**Hand-over after customer visit: liquid nitrogen cold trap, 400 mm bore**

The customer builds vacuum plants with oil diffusion pumps. Pump oil drifts back into the chambers, and chamber moisture reaches the pumps. They want a cold trap between pump and gate valve, filled by hand with liquid nitrogen. Volume: 60 a year.

**It must fit**
- Pump below: 400 bore, 510 outside, M12 bolts on a 480 circle. Some pumps have sixteen holes, some eight. The pump carries its own seal.
- Valve above: same bore, outside and circle, eight M12 bolts, flat face without a seal.
- At most 400 mm between faces. Everything stays inside an 800 mm circle. Beside the valve, only the space outside a 520 mm circle is free.
- One gauge port for a 19.05 mm stem, 16 mm clear bore, closed until a gauge is fitted.
- At most 55 kg without shipping covers, for their hoist.

**It must do**
- No straight line from pump opening to valve opening.
- At least 5,500 l/s for air, between 400 mm pipes.
- Hold at least 7.5 l and use no more than 2 l/h, right up to the next wash.
- Boil-off must never be shut in, even with the filler closed.
- Work down to 10⁻⁶ mbar, room at 10 to 40 °C, no bake-out.
- Come off for washing with solvent, and drain through the pump opening.
- Survive 3 g sideways on a lorry, empty. It travels and is stored standing on its pump end, with that end closed.

**Our side**
We are a metal spinning, turning and welding shop. At this volume no piece gets its own press tool, and every vacuum weld is made with a hand torch, so the welder must be able to reach it.

---

Sizes are in mm. Heights are from the floor, with the trap standing on its 15 mm shipping blank.

**1. What the brief loads**

Air on the 400 bore presses with 0.101 MPa × π × 200² = 12.7 kN. A wider body collects more. The nitrogen vessel has 1 bar inside and vacuum outside. It also shrinks by about 0.28% when filled. One litre of nitrogen absorbs about 160 kJ, so 2 l/h allows 89 W.

**2. Where the nitrogen sits: a ring round the gas**

- *A can in the middle.* A can 420 across and 54 deep holds 7.5 l and shades the bore. The gas then passes between it and the warm housing, where oil can get by with one bounce off a warm wall. Rejected.
- *A ring in a straight 510 housing.* The ring's bore is then about 400. Beside a central screen of radius 146, π(200² − 146²) = 58,700 mm² is left, under half the bore area.
- *A ring in a bulged housing.* With a ring bore of 480, the same screen leaves π(240² − 146²) = 114,000 mm². This is chosen.

The body is 630 across. The vessel is 574 outside. Its free area is about 74,200 mm², and the mean depth below the pour tube is 113, so it holds 8.4 l.

**3. Closing every sight line**

Copper screens do this. Stainless ones would conduct far less heat to the nitrogen.

- The lower screen has a hole of radius 180 at height 45.
- The ring screen spans radius 115 to 191 and rises outward to height 159.
- The centre screen has radius 146, with its edge at height 190.

A line through the lower hole and outside the ring screen has moved out to 191 + (11/114) × 181 = 208 at height 340. A line through the ring's hole and past the centre screen is at 204 there. The upper screen's opening is 200, so both are stopped. The upper screen's collar also narrows the way round the back of the vessel to 5.2 at the neck.

Two copper cross bars, 3 thick and edge-on to the gas, carry the inner screens. Their uprights lead the upper screen's heat down the vessel sleeve. The lower screen's 24 tabs are brazed near the sleeve's foot, which stays wet longest.

**4. Holding a vessel that shrinks**

The ring shrinks 574 × 0.0028 = 1.6 across. A bellows in the filler would allow this, but adds a thin vacuum part. Instead the fill tube is the fixed point, and three 1.5 mm stainless blades carry the vessel. The two far blades face the fill port and bend as the vessel moves about 1.3 toward it. Over 120 free length that is 3 × 195,000 × 1.5 × 1.3 / 120² = 79 MPa for an even width; the narrow neck under the head sees about a third more. The vessel lifts slightly off the near blade when cold, so that blade is not welded to it.

The fill tube is 32 × 0.6 and touches the warm neck only at the mouth. It leaks 59 mm² × 12.5 W/m·K × 216 K / 130 mm = 1.2 W.

**5. A filler that cannot be shut**

Liquid goes down a 19 bore pour tube and gas rises round it. Three spider legs leave about 280 mm² open. The PTFE plug's foot is 23 across and the spider's ring 23.5, so the plug does not cover the vents. It only rests there, and has an 8 mm hole through it. The port leans outward by 27°, which keeps it clear of the valve.

**6. Housing and joints**

Both shells are spun from 3 mm S235. Air presses the seam with 0.1 × π × 315² = 31 kN, or 15.8 N/mm. Lips turned outward for an edge weld would bend under it: less favourable estimates put their first yield at 12 to 15 kN, under half the load. So the walls meet edge to edge and are welded through, and the load runs straight down them at 15.8 / 3 = 5 MPa. Edges 1 out of line add 15.8 × 1 × 6 / 3² = 11 MPa, against a yield of 235.

The bottom flange has sixteen blind M12 threads, so an eight-hole pump uses every second one and no thread opens into vacuum. The top flange has eight 14 mm holes and a groove 5.5 deep for a 7 mm ring. Stretched to 6.96, the ring is squeezed 21%. At least 40 mm below the flange is free for bolts.

At the gauge port, a nut pushes a washer onto an O-ring, which a cone wedges against the stem. The washer seats before the rubber is crushed.

**7. Making 60 a year**

- **Shells, vessel halves, screens:** spun. Shapes open one way and corners are round. One mandrel serves both vessel halves.
- **Vessel sleeve:** 1.2 mm 304L strip, rolled and seam-welded. It buckles at about 0.92E(t/R)^2.5/(L/R) = 5 bar, against 1 bar.
- **Main flanges and blank:** flame-cut and turned. The flanges' seal faces are cut after welding, so they need stock.
- **Boss, neck flange, plugs, nut, washer, post:** turned from bar.
- **Cross bars, blades, spider, nameplate and its carrier:** laser-cut; the carrier is also bent.
- **Fill neck, fill tube, pour tube:** sawn from tube.
- **Bought:** two NBR rings 425 × 7, one FKM ring 18.5 × 2.5, eight countersunk M12 × 30 screws.

Only stainless steel and PTFE touch nitrogen. Paint is outside only.

**8. Order of assembly**

1. Stack lower screen, bars, post, inner screens, sleeve and upper screen; braze in one run of the vacuum furnace.
2. Weld the fill tube to the vessel top. Slide both halves onto the sleeve, weld, cold-shock and leak-test.
3. Weld flanges, boss and plate carrier to the empty shells; machine the faces and wash.
4. Weld the blades into the lower shell. Lower the vessel in and weld the two far heads, which stand above the open seam in reach of the torch.
5. Pass the upper shell's port hole over the fill tube with the far side raised 4°, let it down, clamp the edges flush and weld them through from outside, with argon inside.
6. Slide the neck and its flange over the fill tube and weld them where they lie, so nothing is forced.
7. Leak-test, tack in pour tube and spider, and paint.
8. Fit nameplate, gauge parts, fill plug, top seal and blank.

**9. Check against the brief**

| Target | Verdict |
|---|---|
| Pump and valve patterns, 400 bore | Met |
| 400 between faces | Met: 348 |
| 800 circle | Met: 697, over the fill plug |
| Clear of 520 circle beside valve | Met: port stays outside 570 |
| Gauge port | Met: 16 bore, plugged |
| 55 kg | To be tested: about 49 estimated |
| No sight line | Met, by the lines in 3 |
| 5,500 l/s | To be tested: about 6,100 estimated between pipes |
| 7.5 l | Met: 8.4 |
| 2 l/h up to the wash | Missed: at 20 °C about 1.35 estimated clean, 2.4 with filmed screens |
| Boil-off never shut in | Met |
| 10⁻⁶ mbar, room at 10 to 40 °C, no bake-out | Missed at 40 °C under thick ice, by the estimate below; otherwise to be tested, unbaked and at both ends of that range |
| Draining | Met: screens, flush weld and flange slope to the bore |
| 3 g sideways | To be tested: peak near 171 MPa estimated, yield about 200 |
| Closed pump end, stands on it | Met |
| No press tools, torch reaches every vacuum weld | Met, by the processes in 7 and the order in 8 |

Weak spots, all of which I accept but the unproven seam, the nitrogen use and the centre screen:
- **Seam.** The sum in 6 is comfortable, but caving in around liquid nitrogen could hurt someone, so the first sample must prove it.
- **Bottom flange weld.** Bending brings it to an estimated 93 MPa, under half of the 235 at which S235 yields.
- **Nitrogen use.** Dirty screens shorten a full charge from about 6 hours to 3.5, so washing must not be put off. Better shielding of the vessel cannot cure this: from a 40 °C room, filmed screens take in up to 544 W/m² × π × (0.18² + 0.2²) = 124 W through the openings alone, against the 89 W allowed. So the customer must agree to wash as soon as use reaches 2 l/h; a clean trap starts there at about 1.35 × (313/293)⁴ = 1.8, still to be measured.
- **Conductance.** Measured from a large open chamber, entrance loss brings it down to about 4,300 l/s.
- **Centre screen.** Under thick ice it may reach 155 K in a 20 °C room, close to the 160 K at which ice starts to leave. A 40 °C room radiates 1.3 times as much, which brings it to about 77 + 78 × 1.3 = 178 K, so ice would leave. The 3 mm cross bars, which carry the screen's heat away, must therefore be thicker: try 5 mm, and measure the screen on the iced first sample in a 40 °C room.

The seam's proof, the centre screen's temperature and the customer's agreement on washing hold up release.

design.py (build123d, millimetres) builds the pieces and their assembly, and ends with product, the parts list, where each made piece names the folder of its shop programs. Its other words: bodies: what moves as one, the first standing still; joins: how the copies of a body hold; joints: a tree, each at 0 in the pose drawn; after: joints that move first; holds_by: the pair that keeps a setting, or hand, or load; loose: taken away before the rest moves; stops: copies that meet at the end of a range; order: each copy with the way it comes from, and how far; show: about six seconds of the product at work; comes_out: pulls right out; part_of: the larger machine; yearly: how many are made in a year; spec: the ratings, loads, sizes and flows of such a product; turn: leaves its place by turning; fills: oil, gas, sand, potting or vacuum in a vessel, not drawn.

FILE: design.py
"""Pour-filled liquid nitrogen cold trap for an oil diffusion pump, 400 mm bore."""
from math import cos, hypot, radians, sin, sqrt, tan

from build123d import *


# Main flanges: outside, bore and bolt circle of ISO-F 400, whose centring ring seals on the land next to the bore.
# The bottom one has all 16 threads; the top one has the groove and 8 holes of the national DN400 pattern
BORE_R, FLANGE_R, BOLT_R = 200, 255, 240
BOLTS, BOLT_ANGLE, BOLT_D, BOLT_HOLE = 8, -12, 12, 14
BLANK_T, TOP_T, TOP_Z, EDGE = 15, 15, 363, 0.7
BOTTOM_T, BOTTOM_LAND, FUNNEL_R, LEDGE_R, LEDGE_FALL = 28, 4, 233, 258, 1.5
TAPS, TAP_DEPTH, TAP_DRILL, DRILL_DEPTH = 16, 18, 10.2, 21
SCREW_HEAD_D, SINK_D, SCREW_L = 26.9, 27.3, 30  # ISO 10642 M12
SEAL_ID, SEAL_CORD, GROOVE_ID, GROOVE_W, GROOVE_DEPTH = 425, 7, 430, 9, 5.5
SOCKET, WELD_GAP, SPUN_GAP = 3, 0.2, 0.5
HOLE_BREAK, LIP_BREAK = 0.5, 0.25  # chamfers on hole mouths, and on the lips of grooves and sheet

# Housing
WALL = 3
BODY_R, NECK_R, SEAM_Z = 315, 215, 159
CONE, SHOULDER_Z, FOOT_Z = 30, 257.5, 35
KNUCKLE, THROAT = 25, 20
SLOPE, SECANT = tan(radians(CONE)), 1 / cos(radians(CONE))

# Ports: each stands on the shoulder, midway between two bolts
PORT_R = 270
FILL_ANGLE, FILL_LEAN = BOLT_ANGLE + 180 / BOLTS, 27
GAUGE_ANGLE, GAUGE_LEAN = BOLT_ANGLE - 180 / BOLTS, 28
PORT_PLAY = 0.25  # over turned spigots and EN 10305 precision tube

# Fill port, along its axis from the shoulder's skin
FILL_D, FILL_TO, MOUTH = 45, 88, 110
HUB_D, HUB_BLEND, DISC_D, DISC_T = 42, 4, 58, 3
FILL_WALL, FILL_FROM, HUB_BORE, HUB_SPIGOT = 2, -6, 37, 4
TUBE_D, TUBE_WALL, TUBE_FROM = 32, 0.6, -21
POUR_D, POUR_WALL, POUR_FROM = 20, 0.5, -24
SPIDER_D, SPIDER_RING_D, SPIDER_T, SPIDER_LEGS, SPIDER_LEG_W = 38, 23.5, 1.5, 3, 3
PLUG_D, PLUG_FOOT_D, PLUG_TOP_D, PLUG_WAIST, PLUG_H = 31, 23, 27, 25, 37
PLUG_TIP, PILOT_D, VENT_D = 20, 18.4, 8

# Gauge port, likewise: a DN16 compression coupling for a 19.05 stem
BOSS_D, BOSS_FOOT_D, BOSS_FOOT, BOSS_WAIST, BOSS_H = 43, 22, 3, 21, 39
NUT_AF, NUT_H, NUT_GAP, NUT_CHAMFER = 32, 9, 1, 1.5
STEM_D, STEM_CAP_D, STEM_CAP_T, STEM_TOP = 19.05, 22, 2.5, 69
GAUGE_BORE, STEM_BORE, STEM_STOP, BOSS_SPIGOT_D, BOSS_SPIGOT = 16, 19.4, 12, 20, 5
THREAD_D, PITCH, CORE_D, RELIEF = 30, 1.5, 28.4, 3
GLAND_Z, GLAND_LEG, GLAND_ID, GLAND_CORD = 24, 3.3, 18.5, 2.5
WASHER_D, WASHER_T = 28, 3

# Nameplate
PLATE_ANGLE, PLATE_Z, PLATE_R = -91.5, 207, 318
CARRIER_W, CARRIER_H, CARRIER_T, CARRIER_HOLE, CARRIER_PITCH = 83, 53, 1, 2.5, 74
PLATE_W, PLATE_H, PLATE_T = 66, 27, 0.5

# Nitrogen vessel
VESSEL_BORE_R, VESSEL_R, VESSEL_LIP_R = 240, 287, 293
VESSEL_Z, VESSEL_HALF, VESSEL_T, VESSEL_KNUCKLE = 205, 81, 1, 8
CUFF, SLEEVE_T, SLEEVE_PROUD = 7, 1.2, 3
STRUT_T, STRUT_SPREAD, STRUT_HEEL, STRUT_TOE = 1.5, 120, -6, 24
STRUT_HEAD, STRUT_SEAT, STRUT_RELIEF = 20, 4, 6

# Screens
SCREEN_T, SCREEN_BEND, SCREEN_LAND, BRAZE_GAP = 0.8, 4, 6, 0.1
COLLAR_R, COLLAR_Z, SKIRT_R, SKIRT_Z = 206, 340, 238.5, 286
LOWER_HOLE_R, LOWER_Z, LOWER_CONE, LOWER_H = 180, 45, 15, 105
TAB_LAP, TAB_H, TAB_STEP, SLITS, SLIT_W = 12, 18, 1.5, 24, 6
RING_HOLE_R, RING_R, RING_Z, RING_CONE = 115, 191, 110, 35
CAP_R, CAP_FLAT_R, CAP_Z, CAP_CONE, CAP_T = 146, 35, 210, 10, 1
BAR_T, BAR_H, BAR_SLOT, BAR_PLAY, BAR_FOOT, GUSSET_R = 3, 25, 3.2, 0.5, 22, 160
BAR_NIB = 4
STAY_R, STAY_W = 78, 18
POST_D, POST_SLOT, POST_PIN_D, POST_PIN = 16, 6, 8, 3

PORT_Z = SHOULDER_Z + (BODY_R - PORT_R) * SLOPE
NUT_Z = GLAND_Z + WASHER_T
NUT_SHANK = BOSS_H + NUT_GAP - NUT_Z
LOWER_R = VESSEL_BORE_R - TAB_STEP - SCREEN_T
RING_SLOPE = tan(radians(RING_CONE))
SLEEVE_H = 2 * (VESSEL_HALF + SLEEVE_PROUD)
SLEEVE_Z, STRUT_Z, BAR_Z = VESSEL_Z - SLEEVE_H / 2, VESSEL_Z - VESSEL_T, RING_Z - SCREEN_T
POST_Z = BAR_Z - POST_SLOT
CARRIER_LEG = PLATE_R - sqrt(BODY_R**2 - (CARRIER_W / 2 - CARRIER_T) ** 2)
STRUT_TURN = STRUT_SPREAD / 2  # off the radius, so that the two far blades face the fill port
STRUT_R = VESSEL_R + STRUT_T / 2 * sin(radians(STRUT_TURN))
FILL = Rot(0, 0, FILL_ANGLE) * Pos(PORT_R, 0, PORT_Z) * Rot(0, FILL_LEAN, 0)
GAUGE = Rot(0, 0, GAUGE_ANGLE) * Pos(PORT_R, 0, PORT_Z) * Rot(0, GAUGE_LEAN, 0)
PLATE = Rot(0, 0, PLATE_ANGLE) * Pos(PLATE_R, 0, PLATE_Z) * Plane.YZ.location
BOLT_PLACES = PolarLocations(BOLT_R, BOLTS, BOLT_ANGLE).locations
TAP_PLACES = PolarLocations(BOLT_R, TAPS, BOLT_ANGLE).locations
SLIT_PLACES = PolarLocations((LOWER_R + VESSEL_BORE_R) / 2, SLITS).locations
SLIT_FLOORS = [LOWER_H - TAB_H if n % (SLITS // 4) else SLEEVE_Z - BAR_NIB - BAR_PLAY - LOWER_Z for n in range(SLITS)]
STRUT_PLACES = [Rot(0, 0, FILL_ANGLE + angle) * Pos(STRUT_R, 0, STRUT_Z) * Rot(0, 0, turn) * Rot(90, 0, 0)
                for angle, turn in ((0, STRUT_TURN), (STRUT_SPREAD, -STRUT_TURN), (-STRUT_SPREAD, STRUT_TURN))]
SHELL_PORTS = [(Pos(0, 0, -SEAM_Z) * FILL, FILL_D + PORT_PLAY), (Pos(0, 0, -SEAM_Z) * GAUGE, BOSS_SPIGOT_D + PORT_PLAY)]
VESSEL_PORT = Pos(0, 0, -VESSEL_Z) * FILL * Pos(0, 0, TUBE_FROM)
ON_END = (Align.CENTER, Align.CENTER, Align.MIN)


def rounded(corners):
    """An open line through (x, y) corners; a third number rounds that corner."""
    line = Wire.make_polygon([c[:2] for c in corners], close=False)
    for x, y, radius in (c for c in corners if len(c) == 3):
        line = line.fillet_2d(radius, [line.vertices().sort_by_distance((x, y, 0))[0]])
    return line


def sheet_section(corners, thickness, side):
    """The section of a sheet that lies on one side of a line."""
    return Face(rounded(corners).offset_2d(thickness, side=side))


def spun(inside, thickness):
    """A round sheet piece, from the (r, z) corners of its inside face."""
    rising = inside[-1][1] > inside[0][1]
    with BuildPart() as piece:
        with BuildSketch(Plane.XZ):
            add(sheet_section(inside, thickness, Side.RIGHT if rising else Side.LEFT))
        revolve(axis=Axis.Z)
    return piece.part


def turned(section):
    """A round piece, from the (r, z) corners of its section."""
    with BuildPart() as piece:
        with BuildSketch(Plane.XZ):
            Polygon(*section, align=None)
        revolve(axis=Axis.Z)
    return piece.part


def flat(corners, thickness):
    """A piece cut from sheet, with its middle in z = 0."""
    with BuildPart() as piece:
        with BuildSketch():
            Polygon(*corners, align=None)
        extrude(amount=thickness / 2, both=True)
    return piece.part


def tube(d, wall, length):
    with BuildPart() as piece:
        with BuildSketch():
            Circle(d / 2)
            Circle(d / 2 - wall, mode=Mode.SUBTRACT)
        extrude(amount=length)
    return piece.part


# Housing: both shells have their origin in the seam, where wall stands on wall, so that the air load does not bend it
def upper_shell_line():
    neck, body, top = NECK_R - WALL, BODY_R - WALL, TOP_Z - SEAM_Z
    shoulder = SHOULDER_Z - SEAM_Z + WALL * (SLOPE - SECANT)
    return [(BORE_R, top), (neck, top, 2 * WALL), (neck, shoulder + (body - neck) * SLOPE, THROAT + WALL),
            (body, shoulder, KNUCKLE - WALL), (body, 0)]


def lower_shell_line():
    body = BODY_R - WALL
    floor = FOOT_Z - SEAM_Z + WALL * SECANT - (FLANGE_R - BOLT_R) * SLOPE
    return [(BORE_R, floor), (BOLT_R, floor, 4 * WALL), (body, floor + (body - BOLT_R) * SLOPE, KNUCKLE - WALL), (body, 0)]


def make_upper_shell():
    with BuildPart() as shell:
        add(spun(upper_shell_line(), WALL))
        split(bisect_by=Plane.XY.offset(TOP_Z - TOP_T + SOCKET - SEAM_Z), keep=Keep.BOTTOM)
        for place, d in SHELL_PORTS:
            with Locations(place):
                Cylinder(d / 2, 6 * WALL, mode=Mode.SUBTRACT)
    return shell.part


def make_lower_shell():
    with BuildPart() as shell:
        add(spun(lower_shell_line(), WALL))
        Hole(FLANGE_R + WELD_GAP)
    return shell.part


def rim(thickness):
    return [(FLANGE_R - EDGE, 0), (FLANGE_R, EDGE), (FLANGE_R, thickness - EDGE), (FLANGE_R - EDGE, thickness)]


def seal_groove(face):
    """The ring is stretched onto the inner wall, which keeps it in and backs it against the air."""
    inner, outer, lip, floor = GROOVE_ID / 2, GROOVE_ID / 2 + GROOVE_W, face - LIP_BREAK, face - GROOVE_DEPTH
    return [(outer + LIP_BREAK, face), (outer, lip), (outer, floor), (inner, floor), (inner, lip), (inner - LIP_BREAK, face)]


def top_flange_bore():
    return [(BORE_R + EDGE, TOP_T), (BORE_R, TOP_T - EDGE), (BORE_R, SOCKET + EDGE), (BORE_R + EDGE, SOCKET),
            (NECK_R + SPUN_GAP, SOCKET), (NECK_R + SPUN_GAP, 0)]


def make_top_flange():
    with BuildPart() as flange:
        add(turned(rim(TOP_T) + seal_groove(TOP_T) + top_flange_bore()))
        with Locations(BOLT_PLACES):
            Hole(BOLT_HOLE / 2)
        chamfer(flange.edges().filter_by(GeomType.CIRCLE).group_by(SortBy.RADIUS)[0], HOLE_BREAK)
    return flange.part


def bottom_flange_lines():
    """Outside and bore. The ledge's edge and the lower cone form a V as deep as the wall; welded flush, it drains to the bore."""
    ledge = FOOT_Z - BLANK_T + WALL * SECANT
    outside = rim(BOTTOM_T)[:2] + [(FLANGE_R, ledge), (LEDGE_R, ledge + (LEDGE_R - FLANGE_R) * SLOPE), (LEDGE_R, BOTTOM_T)]
    return outside, [(FUNNEL_R, BOTTOM_T - LEDGE_FALL), (BORE_R, BOTTOM_LAND), (BORE_R, EDGE), (BORE_R + EDGE, 0)]


def make_bottom_flange():
    outside, bore = bottom_flange_lines()
    with BuildPart() as flange:
        add(turned(outside + bore))
        with Locations(TAP_PLACES):  # blind, so that no thread opens into the vacuum
            Cylinder(BOLT_D / 2, TAP_DEPTH, align=ON_END, mode=Mode.SUBTRACT)
            Cylinder(TAP_DRILL / 2, DRILL_DEPTH, align=ON_END, mode=Mode.SUBTRACT)
            Cone(BOLT_D / 2 + HOLE_BREAK, BOLT_D / 2, HOLE_BREAK, align=ON_END, mode=Mode.SUBTRACT)
    return flange.part


def make_shipping_blank():
    with BuildPart() as blank:
        add(turned([(0, 0)] + rim(BLANK_T) + seal_groove(BLANK_T) + [(0, BLANK_T)]))
        with Locations([place * Rot(180, 0, 0) for place in BOLT_PLACES]):
            CounterSinkHole(BOLT_HOLE / 2, SINK_D / 2, counter_sink_angle=90)
    return blank.part


# Fill port: liquid goes down the pour tube, and gas comes up round it
def make_fill_neck():
    return tube(FILL_D, FILL_WALL, FILL_TO - FILL_FROM)


def make_fill_tube():
    return tube(TUBE_D, TUBE_WALL, MOUTH - SPIDER_T - TUBE_FROM)


def make_pour_tube():
    return tube(POUR_D, POUR_WALL, MOUTH - POUR_FROM)


def make_spider():
    """Centres the pour tube in the mouth. Neither plug nor funnel covers the vents between its legs."""
    with BuildPart() as spider:
        with BuildSketch():
            with PolarLocations(SPIDER_D / 4, SPIDER_LEGS):
                Rectangle(SPIDER_D / 2, SPIDER_LEG_W)
            Circle(SPIDER_RING_D / 2)
            Circle((POUR_D + PORT_PLAY) / 2, mode=Mode.SUBTRACT)
        extrude(amount=SPIDER_T)
    return spider.part


def neck_flange_lines():
    """Outside and bore, from the spigot up to the mouth at z = 0. The spider's recess leaves a thin web to weld the fill tube to."""
    seat, spigot, hole = FILL_TO - MOUTH, FILL_D / 2 - FILL_WALL - WELD_GAP, (TUBE_D + PORT_PLAY) / 2
    recess = SPIDER_D / 2 + PORT_PLAY
    outside = [(spigot - EDGE, seat - HUB_SPIGOT), (spigot, seat - HUB_SPIGOT + EDGE), (spigot, seat),
               (FILL_D / 2, seat), (FILL_D / 2, seat + 1), (HUB_D / 2, seat + HUB_BLEND), (HUB_D / 2, -DISC_T),
               (DISC_D / 2 - EDGE, -DISC_T), (DISC_D / 2, EDGE - DISC_T), (DISC_D / 2, -EDGE), (DISC_D / 2 - EDGE, 0)]
    return outside, [(HUB_BORE / 2, seat - HUB_SPIGOT), (HUB_BORE / 2, -DISC_T), (hole + EDGE / 2, -DISC_T), (hole, EDGE / 2 - DISC_T),
                     (hole, -SPIDER_T), (recess, -SPIDER_T), (recess, 0)]


def make_neck_flange():
    outside, bore = neck_flange_lines()
    return turned(outside + bore[::-1])


def fill_plug_line():
    """From the tip up; the foot rests on the pour tube at z = 0, and the loose pilot keeps it from toppling."""
    pilot = PILOT_D / 2
    return [(pilot - EDGE, -PLUG_TIP), (pilot, EDGE - PLUG_TIP), (pilot, 0), (PLUG_FOOT_D / 2, 0),
            (PLUG_D / 2, PLUG_WAIST), (PLUG_TOP_D / 2, PLUG_H - EDGE), (PLUG_TOP_D / 2 - EDGE, PLUG_H)]


def make_fill_plug():
    with BuildPart() as plug:
        add(turned([(0, -PLUG_TIP)] + fill_plug_line() + [(0, PLUG_H)]))
        Hole(VENT_D / 2)  # boil-off always has a way out
    return plug.part


# Gauge port
def gauge_boss_lines():
    """Outside from the spigot up, and bore from the mouth down. The cone wedges the seal onto the stem."""
    gland = STEM_D / 2 + GLAND_LEG
    outside = [(BOSS_SPIGOT_D / 2, -BOSS_SPIGOT), (BOSS_SPIGOT_D / 2, 2 * WELD_GAP), (BOSS_FOOT_D / 2, 2 * WELD_GAP), (BOSS_FOOT_D / 2, BOSS_FOOT),
               (BOSS_D / 2, BOSS_WAIST), (BOSS_D / 2, BOSS_H - EDGE), (BOSS_D / 2 - EDGE, BOSS_H)]
    bore = [(CORE_D / 2 + 1, BOSS_H), (CORE_D / 2, BOSS_H - 1), (CORE_D / 2, GLAND_Z), (gland, GLAND_Z), (STEM_BORE / 2, GLAND_Z - gland + STEM_BORE / 2),
            (STEM_BORE / 2, STEM_STOP), (GAUGE_BORE / 2, STEM_STOP), (GAUGE_BORE / 2, -BOSS_SPIGOT)]
    return outside, bore


def make_gauge_boss():
    outside, bore = gauge_boss_lines()
    with BuildPart() as boss:
        add(turned(outside + bore))
        with Locations((0, 0, GLAND_Z)):  # M30 x 1.5 and its relief
            Cylinder(THREAD_D / 2, BOSS_H, align=ON_END, mode=Mode.SUBTRACT)
            Cylinder(THREAD_D / 2 + PITCH / 6, RELIEF, align=ON_END, mode=Mode.SUBTRACT)
    return boss.part


def gauge_nut_line():
    corner, top = NUT_AF / sqrt(3), NUT_SHANK + NUT_H
    return [(THREAD_D / 2 - 1, 0), (THREAD_D / 2, 1), (THREAD_D / 2, NUT_SHANK), (corner, NUT_SHANK), (corner, top - NUT_CHAMFER), (NUT_AF / 2 - 0.5, top)]


def make_gauge_nut():
    with BuildPart() as nut:
        add(turned([(0, 0)] + gauge_nut_line() + [(0, NUT_SHANK + NUT_H)]))
        with BuildSketch():
            RegularPolygon(NUT_AF / 2, 6, major_radius=False)
        extrude(amount=NUT_SHANK + NUT_H, mode=Mode.INTERSECT)
        with Locations((0, 0, NUT_SHANK - RELIEF)):  # thread relief
            add(tube(THREAD_D, 0.8 * PITCH, RELIEF), mode=Mode.SUBTRACT)
        Hole(STEM_BORE / 2)
    return nut.part


def make_gauge_washer():
    return tube(WASHER_D, (WASHER_D - STEM_BORE) / 2, WASHER_T)


def gauge_plug_line():
    """From the tip up, with a lead-in for the seal."""
    stem, cap, top = STEM_D / 2, STEM_CAP_D / 2, STEM_TOP - STEM_STOP
    return [(stem - EDGE, 0), (stem, 2), (stem, top - STEM_CAP_T), (cap, top - STEM_CAP_T), (cap, top - EDGE), (cap - EDGE, top)]


def make_gauge_plug():
    return turned([(0, 0)] + gauge_plug_line() + [(0, STEM_TOP - STEM_STOP)])


# Nameplate
def make_plate_carrier():
    side, bend = CARRIER_W / 2, 2 * CARRIER_T
    with BuildPart() as carrier:
        with BuildSketch(Plane.XZ):
            add(sheet_section([(-side, -CARRIER_LEG), (-side, 0, bend), (side, 0, bend), (side, -CARRIER_LEG)], CARRIER_T, Side.RIGHT))
        extrude(amount=CARRIER_H / 2, both=True)
        with GridLocations(CARRIER_PITCH, 0, 2, 1):
            Hole(CARRIER_HOLE / 2)
    return carrier.part


def make_nameplate():
    with BuildPart() as plate:
        Box(PLATE_W, PLATE_H, PLATE_T, align=ON_END)
    return plate.part


# Nitrogen vessel: the halves have their origin in their seam
def vessel_line():
    """From the spun floor, which is parted off. The cuff laps the sleeve, and its bend leads the sleeve in."""
    cuff, wall, floor, root = VESSEL_BORE_R + SLEEVE_T + WELD_GAP, VESSEL_R - VESSEL_T, -VESSEL_HALF - CUFF, CUFF - VESSEL_HALF
    return [(BORE_R, floor), (cuff, floor, 3 * VESSEL_T), (cuff, root, 3 * VESSEL_T), (wall, root + (wall - cuff) * SLOPE, VESSEL_KNUCKLE),
            (wall, 0, 3 * VESSEL_T), (VESSEL_LIP_R, 0)]


def make_vessel_bottom():
    with BuildPart() as half:
        add(spun(vessel_line(), VESSEL_T))
        split(bisect_by=Plane.XY.offset(-VESSEL_HALF))
    return half.part


def make_vessel_top():
    with BuildPart() as half:
        add(make_vessel_bottom(), rotation=(180, 0, 0))
        with Locations(VESSEL_PORT):
            Cylinder((TUBE_D + PORT_PLAY) / 2, -TUBE_FROM, align=ON_END, mode=Mode.SUBTRACT)
    return half.part


def make_vessel_sleeve():
    return tube(2 * (VESSEL_BORE_R + SLEEVE_T), SLEEVE_T, SLEEVE_H)


def strut_outline():
    """Anticlockwise. The vessel's wall lies against x = 0 and its lip on y = 0; the foot is cut to the lower cone."""
    corners = [(x, (STRUT_PLACES[0] * Pos(x, 0, STRUT_T / 2)).position) for x in (STRUT_HEEL, STRUT_TOE)]
    foot = [(x, FOOT_Z + WALL * SECANT + (hypot(p.X, p.Y) - FLANGE_R) * SLOPE - STRUT_Z) for x, p in corners]
    return foot + [(STRUT_HEAD, -STRUT_HEAD), (2 * STRUT_SEAT, 0), (STRUT_SEAT, 0), (0, -STRUT_SEAT),
                   (0, -STRUT_HEAD), (STRUT_RELIEF, -STRUT_HEAD - STRUT_RELIEF)]


def make_strut():
    """The cold vessel shrinks toward its fill tube: the two far blades lean with it, and it lifts off the near one."""
    return flat(strut_outline(), STRUT_T)


# Screens: together they close every straight path between the flanges, and all drain downward
def skirt_z(r):
    return SKIRT_Z + (SKIRT_R - r) * SLOPE


def upper_screen_line():
    return [(BORE_R, 0), (COLLAR_R, 0, SCREEN_BEND / 2), (COLLAR_R, skirt_z(COLLAR_R) - COLLAR_Z, SCREEN_BEND), (SKIRT_R, SKIRT_Z - COLLAR_Z)]


def lower_cone_z(r):
    return (r - LOWER_HOLE_R - SCREEN_LAND) * tan(radians(LOWER_CONE))


def lower_screen_line():
    """Only the stepped-out rim touches the sleeve, at its wet foot and clear of its weld."""
    tab = LOWER_R + TAB_STEP
    return [(LOWER_HOLE_R, 0), (LOWER_HOLE_R + SCREEN_LAND, 0, SCREEN_BEND), (LOWER_R, lower_cone_z(LOWER_R), SCREEN_BEND),
            (LOWER_R, LOWER_H - TAB_H, SCREEN_BEND), (tab, LOWER_H - TAB_LAP, SCREEN_BEND), (tab, LOWER_H)]


def ring_screen_line():
    land = RING_HOLE_R + SCREEN_LAND
    return [(RING_HOLE_R, 0), (land, 0, SCREEN_BEND), (RING_R, (RING_R - land) * RING_SLOPE)]


def cap_cone_z(r):
    return (CAP_FLAT_R - r) * tan(radians(CAP_CONE))


def centre_screen_line():
    return [(POST_PIN_D / 2 + BRAZE_GAP, 0), (CAP_FLAT_R, 0, SCREEN_BEND), (CAP_R, cap_cone_z(CAP_R))]


def make_upper_screen():
    with BuildPart() as screen:
        add(spun(upper_screen_line(), SCREEN_T))
        bore = screen.faces().filter_by(GeomType.CYLINDER).sort_by(SortBy.AREA)[0]  # a hand passes it to wash the trap
        chamfer(bore.edges().filter_by(GeomType.CIRCLE), LIP_BREAK)
    return screen.part


def make_lower_screen():
    with BuildPart() as screen:
        add(spun(lower_screen_line(), SCREEN_T))
        # The rim is slit into tabs that give to the sleeve's bore; four deeper slits pass the bars' nibs
        with Locations([place * Pos(0, 0, floor) for place, floor in zip(SLIT_PLACES, SLIT_FLOORS)]):
            Box(SLIT_W, SLIT_W, LOWER_H, align=ON_END, mode=Mode.SUBTRACT)
    return screen.part


def make_ring_screen():
    return spun(ring_screen_line(), SCREEN_T)


def make_centre_screen():
    return spun(centre_screen_line(), CAP_T)


def upright_line():
    """A bar's end, from below. The sleeve stands on the nib; the upright carries the upper screen and leads its heat down to the liquid."""
    wall, nib, inner, wet = LOWER_R - BRAZE_GAP, VESSEL_BORE_R + SLEEVE_T, LOWER_R - BAR_FOOT, LOWER_Z + LOWER_H - TAB_LAP
    return [(wall, SLEEVE_Z - BAR_NIB), (nib, SLEEVE_Z - BAR_NIB), (nib, SLEEVE_Z), (wall, SLEEVE_Z), (VESSEL_BORE_R, wet),
            (VESSEL_BORE_R, 2 * VESSEL_Z - wet), (wall, skirt_z(wall)), (inner, skirt_z(inner)), (inner, BAR_Z)]


def cross_bar_outline(slot_on_top):
    """Anticlockwise, top edge at y = 0. The feet stand in the lower screen; gussets carry the ring screen, stays the centre screen."""
    land, base = RING_HOLE_R + SCREEN_LAND + SCREEN_T * tan(radians(RING_CONE / 2)), LOWER_Z - BAR_Z
    heel, toe, end = LOWER_R - BAR_FOOT, LOWER_R - SCREEN_BEND, LOWER_R - BRAZE_GAP
    stay = [(r, CAP_Z - BAR_Z + cap_cone_z(r)) for r in (STAY_R, STAY_R - STAY_W)]
    upright = [(r, z - BAR_Z) for r, z in upright_line()]
    half = [(heel, -BAR_H), (heel, base + lower_cone_z(heel)), (toe, base + lower_cone_z(toe)), (end, base + lower_cone_z(end) + SCREEN_BEND),
            *upright, (GUSSET_R, 0), (GUSSET_R, (GUSSET_R - land) * RING_SLOPE), (land, 0), (STAY_R, 0), *stay, (STAY_R - STAY_W, 0)]
    if slot_on_top:
        half = half + [(BAR_SLOT / 2, 0), (BAR_SLOT / 2, -BAR_H / 2)]
    else:
        half = [(BAR_SLOT / 2, -BAR_H / 2 + BAR_PLAY), (BAR_SLOT / 2, -BAR_H)] + half
    return half + [(-x, y) for x, y in reversed(half)]


def make_lower_cross_bar():
    return flat(cross_bar_outline(slot_on_top=True), BAR_T)


def make_upper_cross_bar():
    return flat(cross_bar_outline(slot_on_top=False), BAR_T)


def post_line():
    """From the pin down."""
    seat = CAP_Z - POST_Z
    return [(POST_PIN_D / 2 - EDGE, seat + POST_PIN), (POST_PIN_D / 2, seat + POST_PIN - EDGE), (POST_PIN_D / 2, seat), (POST_D / 2, seat), (POST_D / 2, 0)]


def make_post():
    with BuildPart() as post:
        add(turned([(0, CAP_Z - POST_Z + POST_PIN)] + post_line() + [(0, 0)]))
        with BuildSketch():  # straddles the crossing of the bars
            Rectangle(2 * POST_D, BAR_SLOT)
            Rectangle(BAR_SLOT, 2 * POST_D)
        extrude(amount=POST_SLOT, mode=Mode.SUBTRACT)
    return post.part


# Bought
def o_ring(bore, cord):  # drawn unsqueezed
    with BuildPart() as ring:
        Torus((bore + cord) / 2, cord / 2)
    return ring.part


def make_main_seal():
    return o_ring(GROOVE_ID, SEAL_CORD)  # as stretched into its groove


def make_gauge_seal():
    return o_ring(GLAND_ID, GLAND_CORD)


def make_blank_screw():
    r, point, key, socket = BOLT_D / 2, 1.2, 8, 5
    with BuildPart() as screw:
        add(turned([(0, 0), (SCREW_HEAD_D / 2, 0), (r, r - SCREW_HEAD_D / 2), (r, point - SCREW_L), (r - point, -SCREW_L), (0, -SCREW_L)]))
        with BuildSketch():
            RegularPolygon(key / 2, 6, major_radius=False)
        extrude(amount=-socket, mode=Mode.SUBTRACT)
    return screw.part


if __name__ == "__main__":
    strut, seal, screw = make_strut(), make_main_seal(), make_blank_screw()
    bar = Pos(0, 0, BAR_Z) * Rot(90, 0, 0)
    assembly = Compound(children=[
        Pos(0, 0, SEAM_Z) * make_lower_shell(),  # Lower shell-1
        Pos(0, 0, SEAM_Z) * make_upper_shell(),  # Upper shell-1
        Pos(0, 0, BLANK_T) * make_bottom_flange(),  # Bottom flange-1
        Pos(0, 0, TOP_Z - TOP_T) * make_top_flange(),  # Top flange-1
        Pos(0, 0, 0) * make_shipping_blank(),  # Shipping blank-1
        Pos(0, 0, BLANK_T - GROOVE_DEPTH / 2) * seal,  # Main seal-1
        Pos(0, 0, TOP_Z - GROOVE_DEPTH + SEAL_CORD / 2) * seal,  # Main seal-2
        *[place * Pos(0, 0, (SINK_D - SCREW_HEAD_D) / 2) * Rot(180, 0, 0) * screw for place in BOLT_PLACES],  # Blank screw
        FILL * Pos(0, 0, FILL_FROM) * make_fill_neck(),  # Fill neck-1
        FILL * Pos(0, 0, TUBE_FROM) * make_fill_tube(),  # Fill tube-1
        FILL * Pos(0, 0, POUR_FROM) * make_pour_tube(),  # Pour tube-1
        FILL * Pos(0, 0, MOUTH - SPIDER_T) * make_spider(),  # Spider-1
        FILL * Pos(0, 0, MOUTH) * make_neck_flange(),  # Neck flange-1
        FILL * Pos(0, 0, MOUTH) * make_fill_plug(),  # Fill plug-1
        GAUGE * make_gauge_boss(),  # Gauge boss-1
        GAUGE * Pos(0, 0, GLAND_Z - GLAND_LEG * (1 - sqrt(0.5))) * make_gauge_seal(),  # Gauge seal-1
        GAUGE * Pos(0, 0, GLAND_Z) * make_gauge_washer(),  # Gauge washer-1
        GAUGE * Pos(0, 0, NUT_Z) * Rot(0, 0, 30) * make_gauge_nut(),  # Gauge nut-1
        GAUGE * Pos(0, 0, STEM_STOP) * make_gauge_plug(),  # Gauge plug-1
        PLATE * make_plate_carrier(),  # Plate carrier-1
        PLATE * make_nameplate(),  # Nameplate-1
        Pos(0, 0, VESSEL_Z) * make_vessel_bottom(),  # Vessel bottom-1
        Pos(0, 0, VESSEL_Z) * make_vessel_top(),  # Vessel top-1
        Pos(0, 0, SLEEVE_Z) * make_vessel_sleeve(),  # Vessel sleeve-1
        *[place * strut for place in STRUT_PLACES],  # Strut
        Pos(0, 0, COLLAR_Z) * make_upper_screen(),  # Upper screen-1
        Pos(0, 0, LOWER_Z) * make_lower_screen(),  # Lower screen-1
        Pos(0, 0, RING_Z) * make_ring_screen(),  # Ring screen-1
        Pos(0, 0, CAP_Z) * make_centre_screen(),  # Centre screen-1
        bar * make_lower_cross_bar(),  # Lower cross bar-1
        Rot(0, 0, 90) * bar * make_upper_cross_bar(),  # Upper cross bar-1
        Pos(0, 0, POST_Z) * make_post(),  # Post-1
    ])


def on_axis(port, s, aside=0):
    return list((port * Pos(aside, 0, s)).position)


def made(name, material, finish, **more):
    return {name: {"folder": name.lower().replace(" ", "_"), "material": material, "finish": finish, **more}}


def put(copy, way, travel):
    return {"put": [copy], "from": way, "travel": travel}


def gauge_thread(male, start, end):
    return [{"male": male, "d": THREAD_D, "pitch": PITCH, "from": [0, 0, start], "to": [0, 0, end]}]


STEEL, SHEET, STAINLESS, COPPER, WHITE = "mild steel S235", "steel DC01", "stainless steel 304L", "copper", "white paint"
AIR_LOAD = 12700  # newtons on the evacuated bore
UP, DOWN = [0, 0, 1], [0, 0, -1]
FILL_WAY, GAUGE_WAY, PLATE_WAY = (list(Plane(place).z_dir) for place in (FILL, GAUGE, PLATE))
STRUT_COPIES = [f"Strut-{n + 1}" for n in range(len(STRUT_PLACES))]
IN_VESSEL = [0, (VESSEL_BORE_R + VESSEL_R) / 2, VESSEL_Z]
BARS = ["Lower cross bar-1", "Upper cross bar-1"]

product = {
    "name": "Liquid nitrogen cold trap DN400",
    "yearly": 60,
    "part_of": "oil diffusion pumping unit",
    "pieces": {
        # White is outside only: seal faces, threads and all that sees vacuum stay bare
        **made("Lower shell", STEEL, WHITE, inside="steel"),
        **made("Upper shell", STEEL, WHITE, inside="steel"),
        **made("Bottom flange", STEEL, WHITE, inside="steel"),
        **made("Top flange", STEEL, WHITE, inside="steel"),
        **made("Shipping blank", STEEL, WHITE),  # comes off, with its screws, before the trap goes on the pump
        **made("Fill neck", STEEL, WHITE, inside="steel"),
        **made("Fill tube", STAINLESS, "stainless steel"),
        **made("Pour tube", STAINLESS, "stainless steel"),
        **made("Spider", STAINLESS, "stainless steel"),
        **made("Neck flange", STAINLESS, WHITE),
        **made("Fill plug", "PTFE", "black plastic"),  # carbon-filled PTFE
        **made("Gauge boss", STEEL, WHITE, inside="steel", threads=gauge_thread(False, GLAND_Z + RELIEF, BOSS_H)),
        **made("Gauge washer", STAINLESS, "stainless steel"),
        **made("Gauge nut", "brass C360", "nickel", threads=gauge_thread(True, 0, NUT_SHANK - RELIEF)),
        **made("Gauge plug", STAINLESS, "stainless steel"),
        **made("Plate carrier", SHEET, WHITE),
        **made("Nameplate", "aluminium 5052-H32", "#0b5c9e paint"),
        **made("Vessel bottom", STAINLESS, "stainless steel"),
        **made("Vessel top", STAINLESS, "stainless steel"),
        **made("Vessel sleeve", STAINLESS, "stainless steel"),
        **made("Strut", STAINLESS, "stainless steel"),
        **made("Upper screen", COPPER, COPPER),
        **made("Lower screen", COPPER, COPPER),
        **made("Ring screen", COPPER, COPPER),
        **made("Centre screen", COPPER, COPPER),
        **made("Lower cross bar", COPPER, COPPER),
        **made("Upper cross bar", COPPER, COPPER),
        **made("Post", COPPER, COPPER),
        "Main seal": {"bought": f"ORING {SEAL_ID}x{SEAL_CORD}", "material": "rubber NBR", "finish": "black rubber"},
        "Gauge seal": {"bought": f"ORING {GLAND_ID}x{GLAND_CORD}", "material": "rubber FKM", "finish": "black rubber"},
        "Blank screw": {"bought": f"ISO10642 M{BOLT_D}x{SCREW_L}"},
    },
    "bodies": {"housing": ["Lower shell-1"], "fill plug": ["Fill plug-1"], "gauge nut": ["Gauge nut-1"], "gauge plug": ["Gauge plug-1"]},
    "joins": [
        # TIG, vacuum-tight
        ["Bottom flange-1", "Lower shell-1", "weld"], ["Top flange-1", "Upper shell-1", "weld"], ["Upper shell-1", "Lower shell-1", "weld"],
        ["Fill neck-1", "Upper shell-1", "weld"], ["Gauge boss-1", "Upper shell-1", "weld"],
        ["Neck flange-1", "Fill neck-1", "weld"], ["Neck flange-1", "Fill tube-1", "weld"], ["Fill tube-1", "Vessel top-1", "weld"],
        ["Vessel top-1", "Vessel bottom-1", "weld"], ["Vessel top-1", "Vessel sleeve-1", "weld"], ["Vessel bottom-1", "Vessel sleeve-1", "weld"],
        # TIG stitches, which leave the laps vented
        ["Plate carrier-1", "Upper shell-1", "weld"], ["Pour tube-1", "Spider-1", "weld"], ["Spider-1", "Neck flange-1", "weld"],
        *[[copy, "Lower shell-1", "weld"] for copy in STRUT_COPIES], *[[copy, "Vessel bottom-1", "weld"] for copy in STRUT_COPIES[1:]],
        # Silver-copper filler, without flux, in one run of the vacuum furnace; an expanding ring holds the tabs to the sleeve
        ["Lower screen-1", "Vessel sleeve-1", "braze"], ["Centre screen-1", "Post-1", "braze"], [*BARS, "braze"],
        *[[copy, other, "braze"] for copy in BARS
          for other in ("Lower screen-1", "Ring screen-1", "Centre screen-1", "Upper screen-1", "Post-1", "Vessel sleeve-1")],
        ["Nameplate-1", "Plate carrier-1", "glue"], ["Main seal-2", "Top flange-1", "rests"],
    ],
    "joints": [
        {"name": "fill", "type": "slide", "on": "housing", "moves": "fill plug", "at": on_axis(FILL, MOUTH), "axis": FILL_WAY, "range": [0, 50], "loose": True},
        {"name": "nut", "type": "screw", "on": "housing", "moves": "gauge nut", "at": on_axis(GAUGE, BOSS_H), "axis": GAUGE_WAY, "pitch": PITCH,
         "range": [0, 8 * 360], "comes_out": True},
        {"name": "gauge", "type": "slide", "on": "housing", "moves": "gauge plug", "at": on_axis(GAUGE, GLAND_Z), "axis": GAUGE_WAY,
         "range": [0, 60], "comes_out": True, "after": {"nut": 360}, "holds_by": "hand"},  # the seal grips it for the first 10 mm
    ],
    "stops": [{"joint": "gauge", "at": 0, "between": ["Gauge plug-1", "Gauge boss-1"]},
              {"joint": "nut", "at": 0, "between": ["Gauge nut-1", "Gauge washer-1"]}],
    "order": [
        {"group": "baffle", "steps": [
            {"put": ["Lower screen-1"]},
            *[put(copy, UP, 260) for copy in BARS + ["Post-1", "Ring screen-1", "Centre screen-1", "Vessel sleeve-1", "Upper screen-1"]]]},
        {"group": "roof", "steps": [{"put": ["Vessel top-1"]}, put("Fill tube-1", FILL_WAY, 30)]},
        # The vessel's seams are welded after brazing, then cold-shocked and helium-tested
        {"group": "vessel", "steps": [{"put": ["@baffle"]}, put("Vessel bottom-1", DOWN, 170), put("@roof", UP, 150)]},
        # Cover and base have their flanges faced and drilled, and are washed, while still empty
        {"group": "cover", "steps": [
            {"put": ["Upper shell-1"]}, put("Top flange-1", UP, 30), put("Gauge boss-1", GAUGE_WAY, 120), put("Plate carrier-1", PLATE_WAY, 30)]},
        {"group": "base", "steps": [{"put": ["Lower shell-1"]}, put("Bottom flange-1", UP, 170), {"put": STRUT_COPIES, "from": UP, "travel": 120}]},
        {"group": "neck", "steps": [{"put": ["Fill neck-1"]}, put("Neck flange-1", FILL_WAY, 20)]},
        {"group": "spout", "steps": [{"put": ["Pour tube-1"]}, put("Spider-1", FILL_WAY, 20)]},
        # The struts' heads stand above the open seam, where the torch reaches them
        {"put": ["@base"]}, put("@vessel", UP, 170),
        # The cover's bare port hole is passed over the fill tube with the far side raised, then it is let down onto the base's edge
        {**put("@cover", FILL_WAY, 280), "turn": {"at": on_axis(FILL, 0, (BODY_R - PORT_R) / cos(radians(FILL_LEAN))), "axis": list(Plane(FILL).y_dir), "angle": 4}},
        # The neck slides and tilts in its hole to suit the fill tube, so nothing is forced
        put("@neck", FILL_WAY, 130), put("@spout", FILL_WAY, 150), put("Nameplate-1", PLATE_WAY, 20),
        *[put(f"Gauge {name}-1", GAUGE_WAY, 100) for name in ("seal", "washer", "nut", "plug")],
        put("Fill plug-1", FILL_WAY, 40), put("Main seal-2", UP, 70),
        {"group": "blank", "steps": [{"put": ["Shipping blank-1"]}, put("Main seal-1", UP, 20)]},
        put("@blank", DOWN, 30), {"put": [f"Blank screw-{n + 1}" for n in range(BOLTS)], "from": DOWN, "travel": 40},
    ],
    "show": [{"move": {"nut": 5 * 360}, "seconds": 1.5}, {"move": {"gauge": 60}, "seconds": 1}, {"move": {"gauge": 0}, "seconds": 1},
             {"move": {"nut": 0}, "seconds": 1.5}, {"move": {"fill": 50}, "seconds": 1}, {"move": {"fill": 0}, "seconds": 1}],
    "fills": [{"in": "Vessel bottom-1", "of": "liquid nitrogen", "litres": 7.5}],  # in the ring that both halves and the sleeve close
    "spec": {
        "size": [None, BODY_R - on_axis(PLATE, PLATE_T, PLATE_W / 2)[1], None],  # over the nameplate
        "mates": [["Top flange-1", "ISO-F400 flange", [0, 0, TOP_Z], UP], ["Bottom flange-1", "ISO-F400 flange", [0, 0, BLANK_T], DOWN],
                  ["Gauge nut-1", f"quick coupling {STEM_D}", on_axis(GAUGE, BOSS_H + NUT_GAP + NUT_H), GAUGE_WAY]],
        "vacuum": ["Lower shell-1", "Upper shell-1", "Bottom flange-1", "Top flange-1", "Fill neck-1", "Neck flange-1", "Gauge boss-1", "Gauge plug-1"],
        "mbar": 1e-6,
        "wetted": ["Vessel top-1", "Vessel bottom-1", "Vessel sleeve-1", "Fill tube-1", "Pour tube-1", "Spider-1", "Fill plug-1"],
        "meets": ["liquid nitrogen", "pump oil vapour"],
        "range_c": [-196, 40],
        "flows": [{"of": "nitrogen", "bar": 0, "in": on_axis(FILL, MOUTH + PLUG_H - 2), "out": IN_VESSEL, "bore": 6},  # through the plug
                  {"of": "nitrogen", "bar": 0, "in": on_axis(FILL, MOUTH - 4, -(TUBE_D + POUR_D) / 4), "out": IN_VESSEL},  # round the pour tube
                  {"of": "liquid nitrogen", "bar": 0, "in": on_axis(FILL, MOUTH - 2), "out": IN_VESSEL, "open": {"fill": 50}, "bore": 18},  # filling
                  {"of": "vacuum", "bar": -1, "in": [0, 0, TOP_Z - 5], "out": [0, 0, BLANK_T + 5]}],
        # The air presses on the whole housing, 31 kN across the seam; this is the share on the bore
        "loads": [{"on": "Top flange-1", "newtons": AIR_LOAD, "way": DOWN}, {"in": "Vessel bottom-1", "bar": 1}],
    },
}
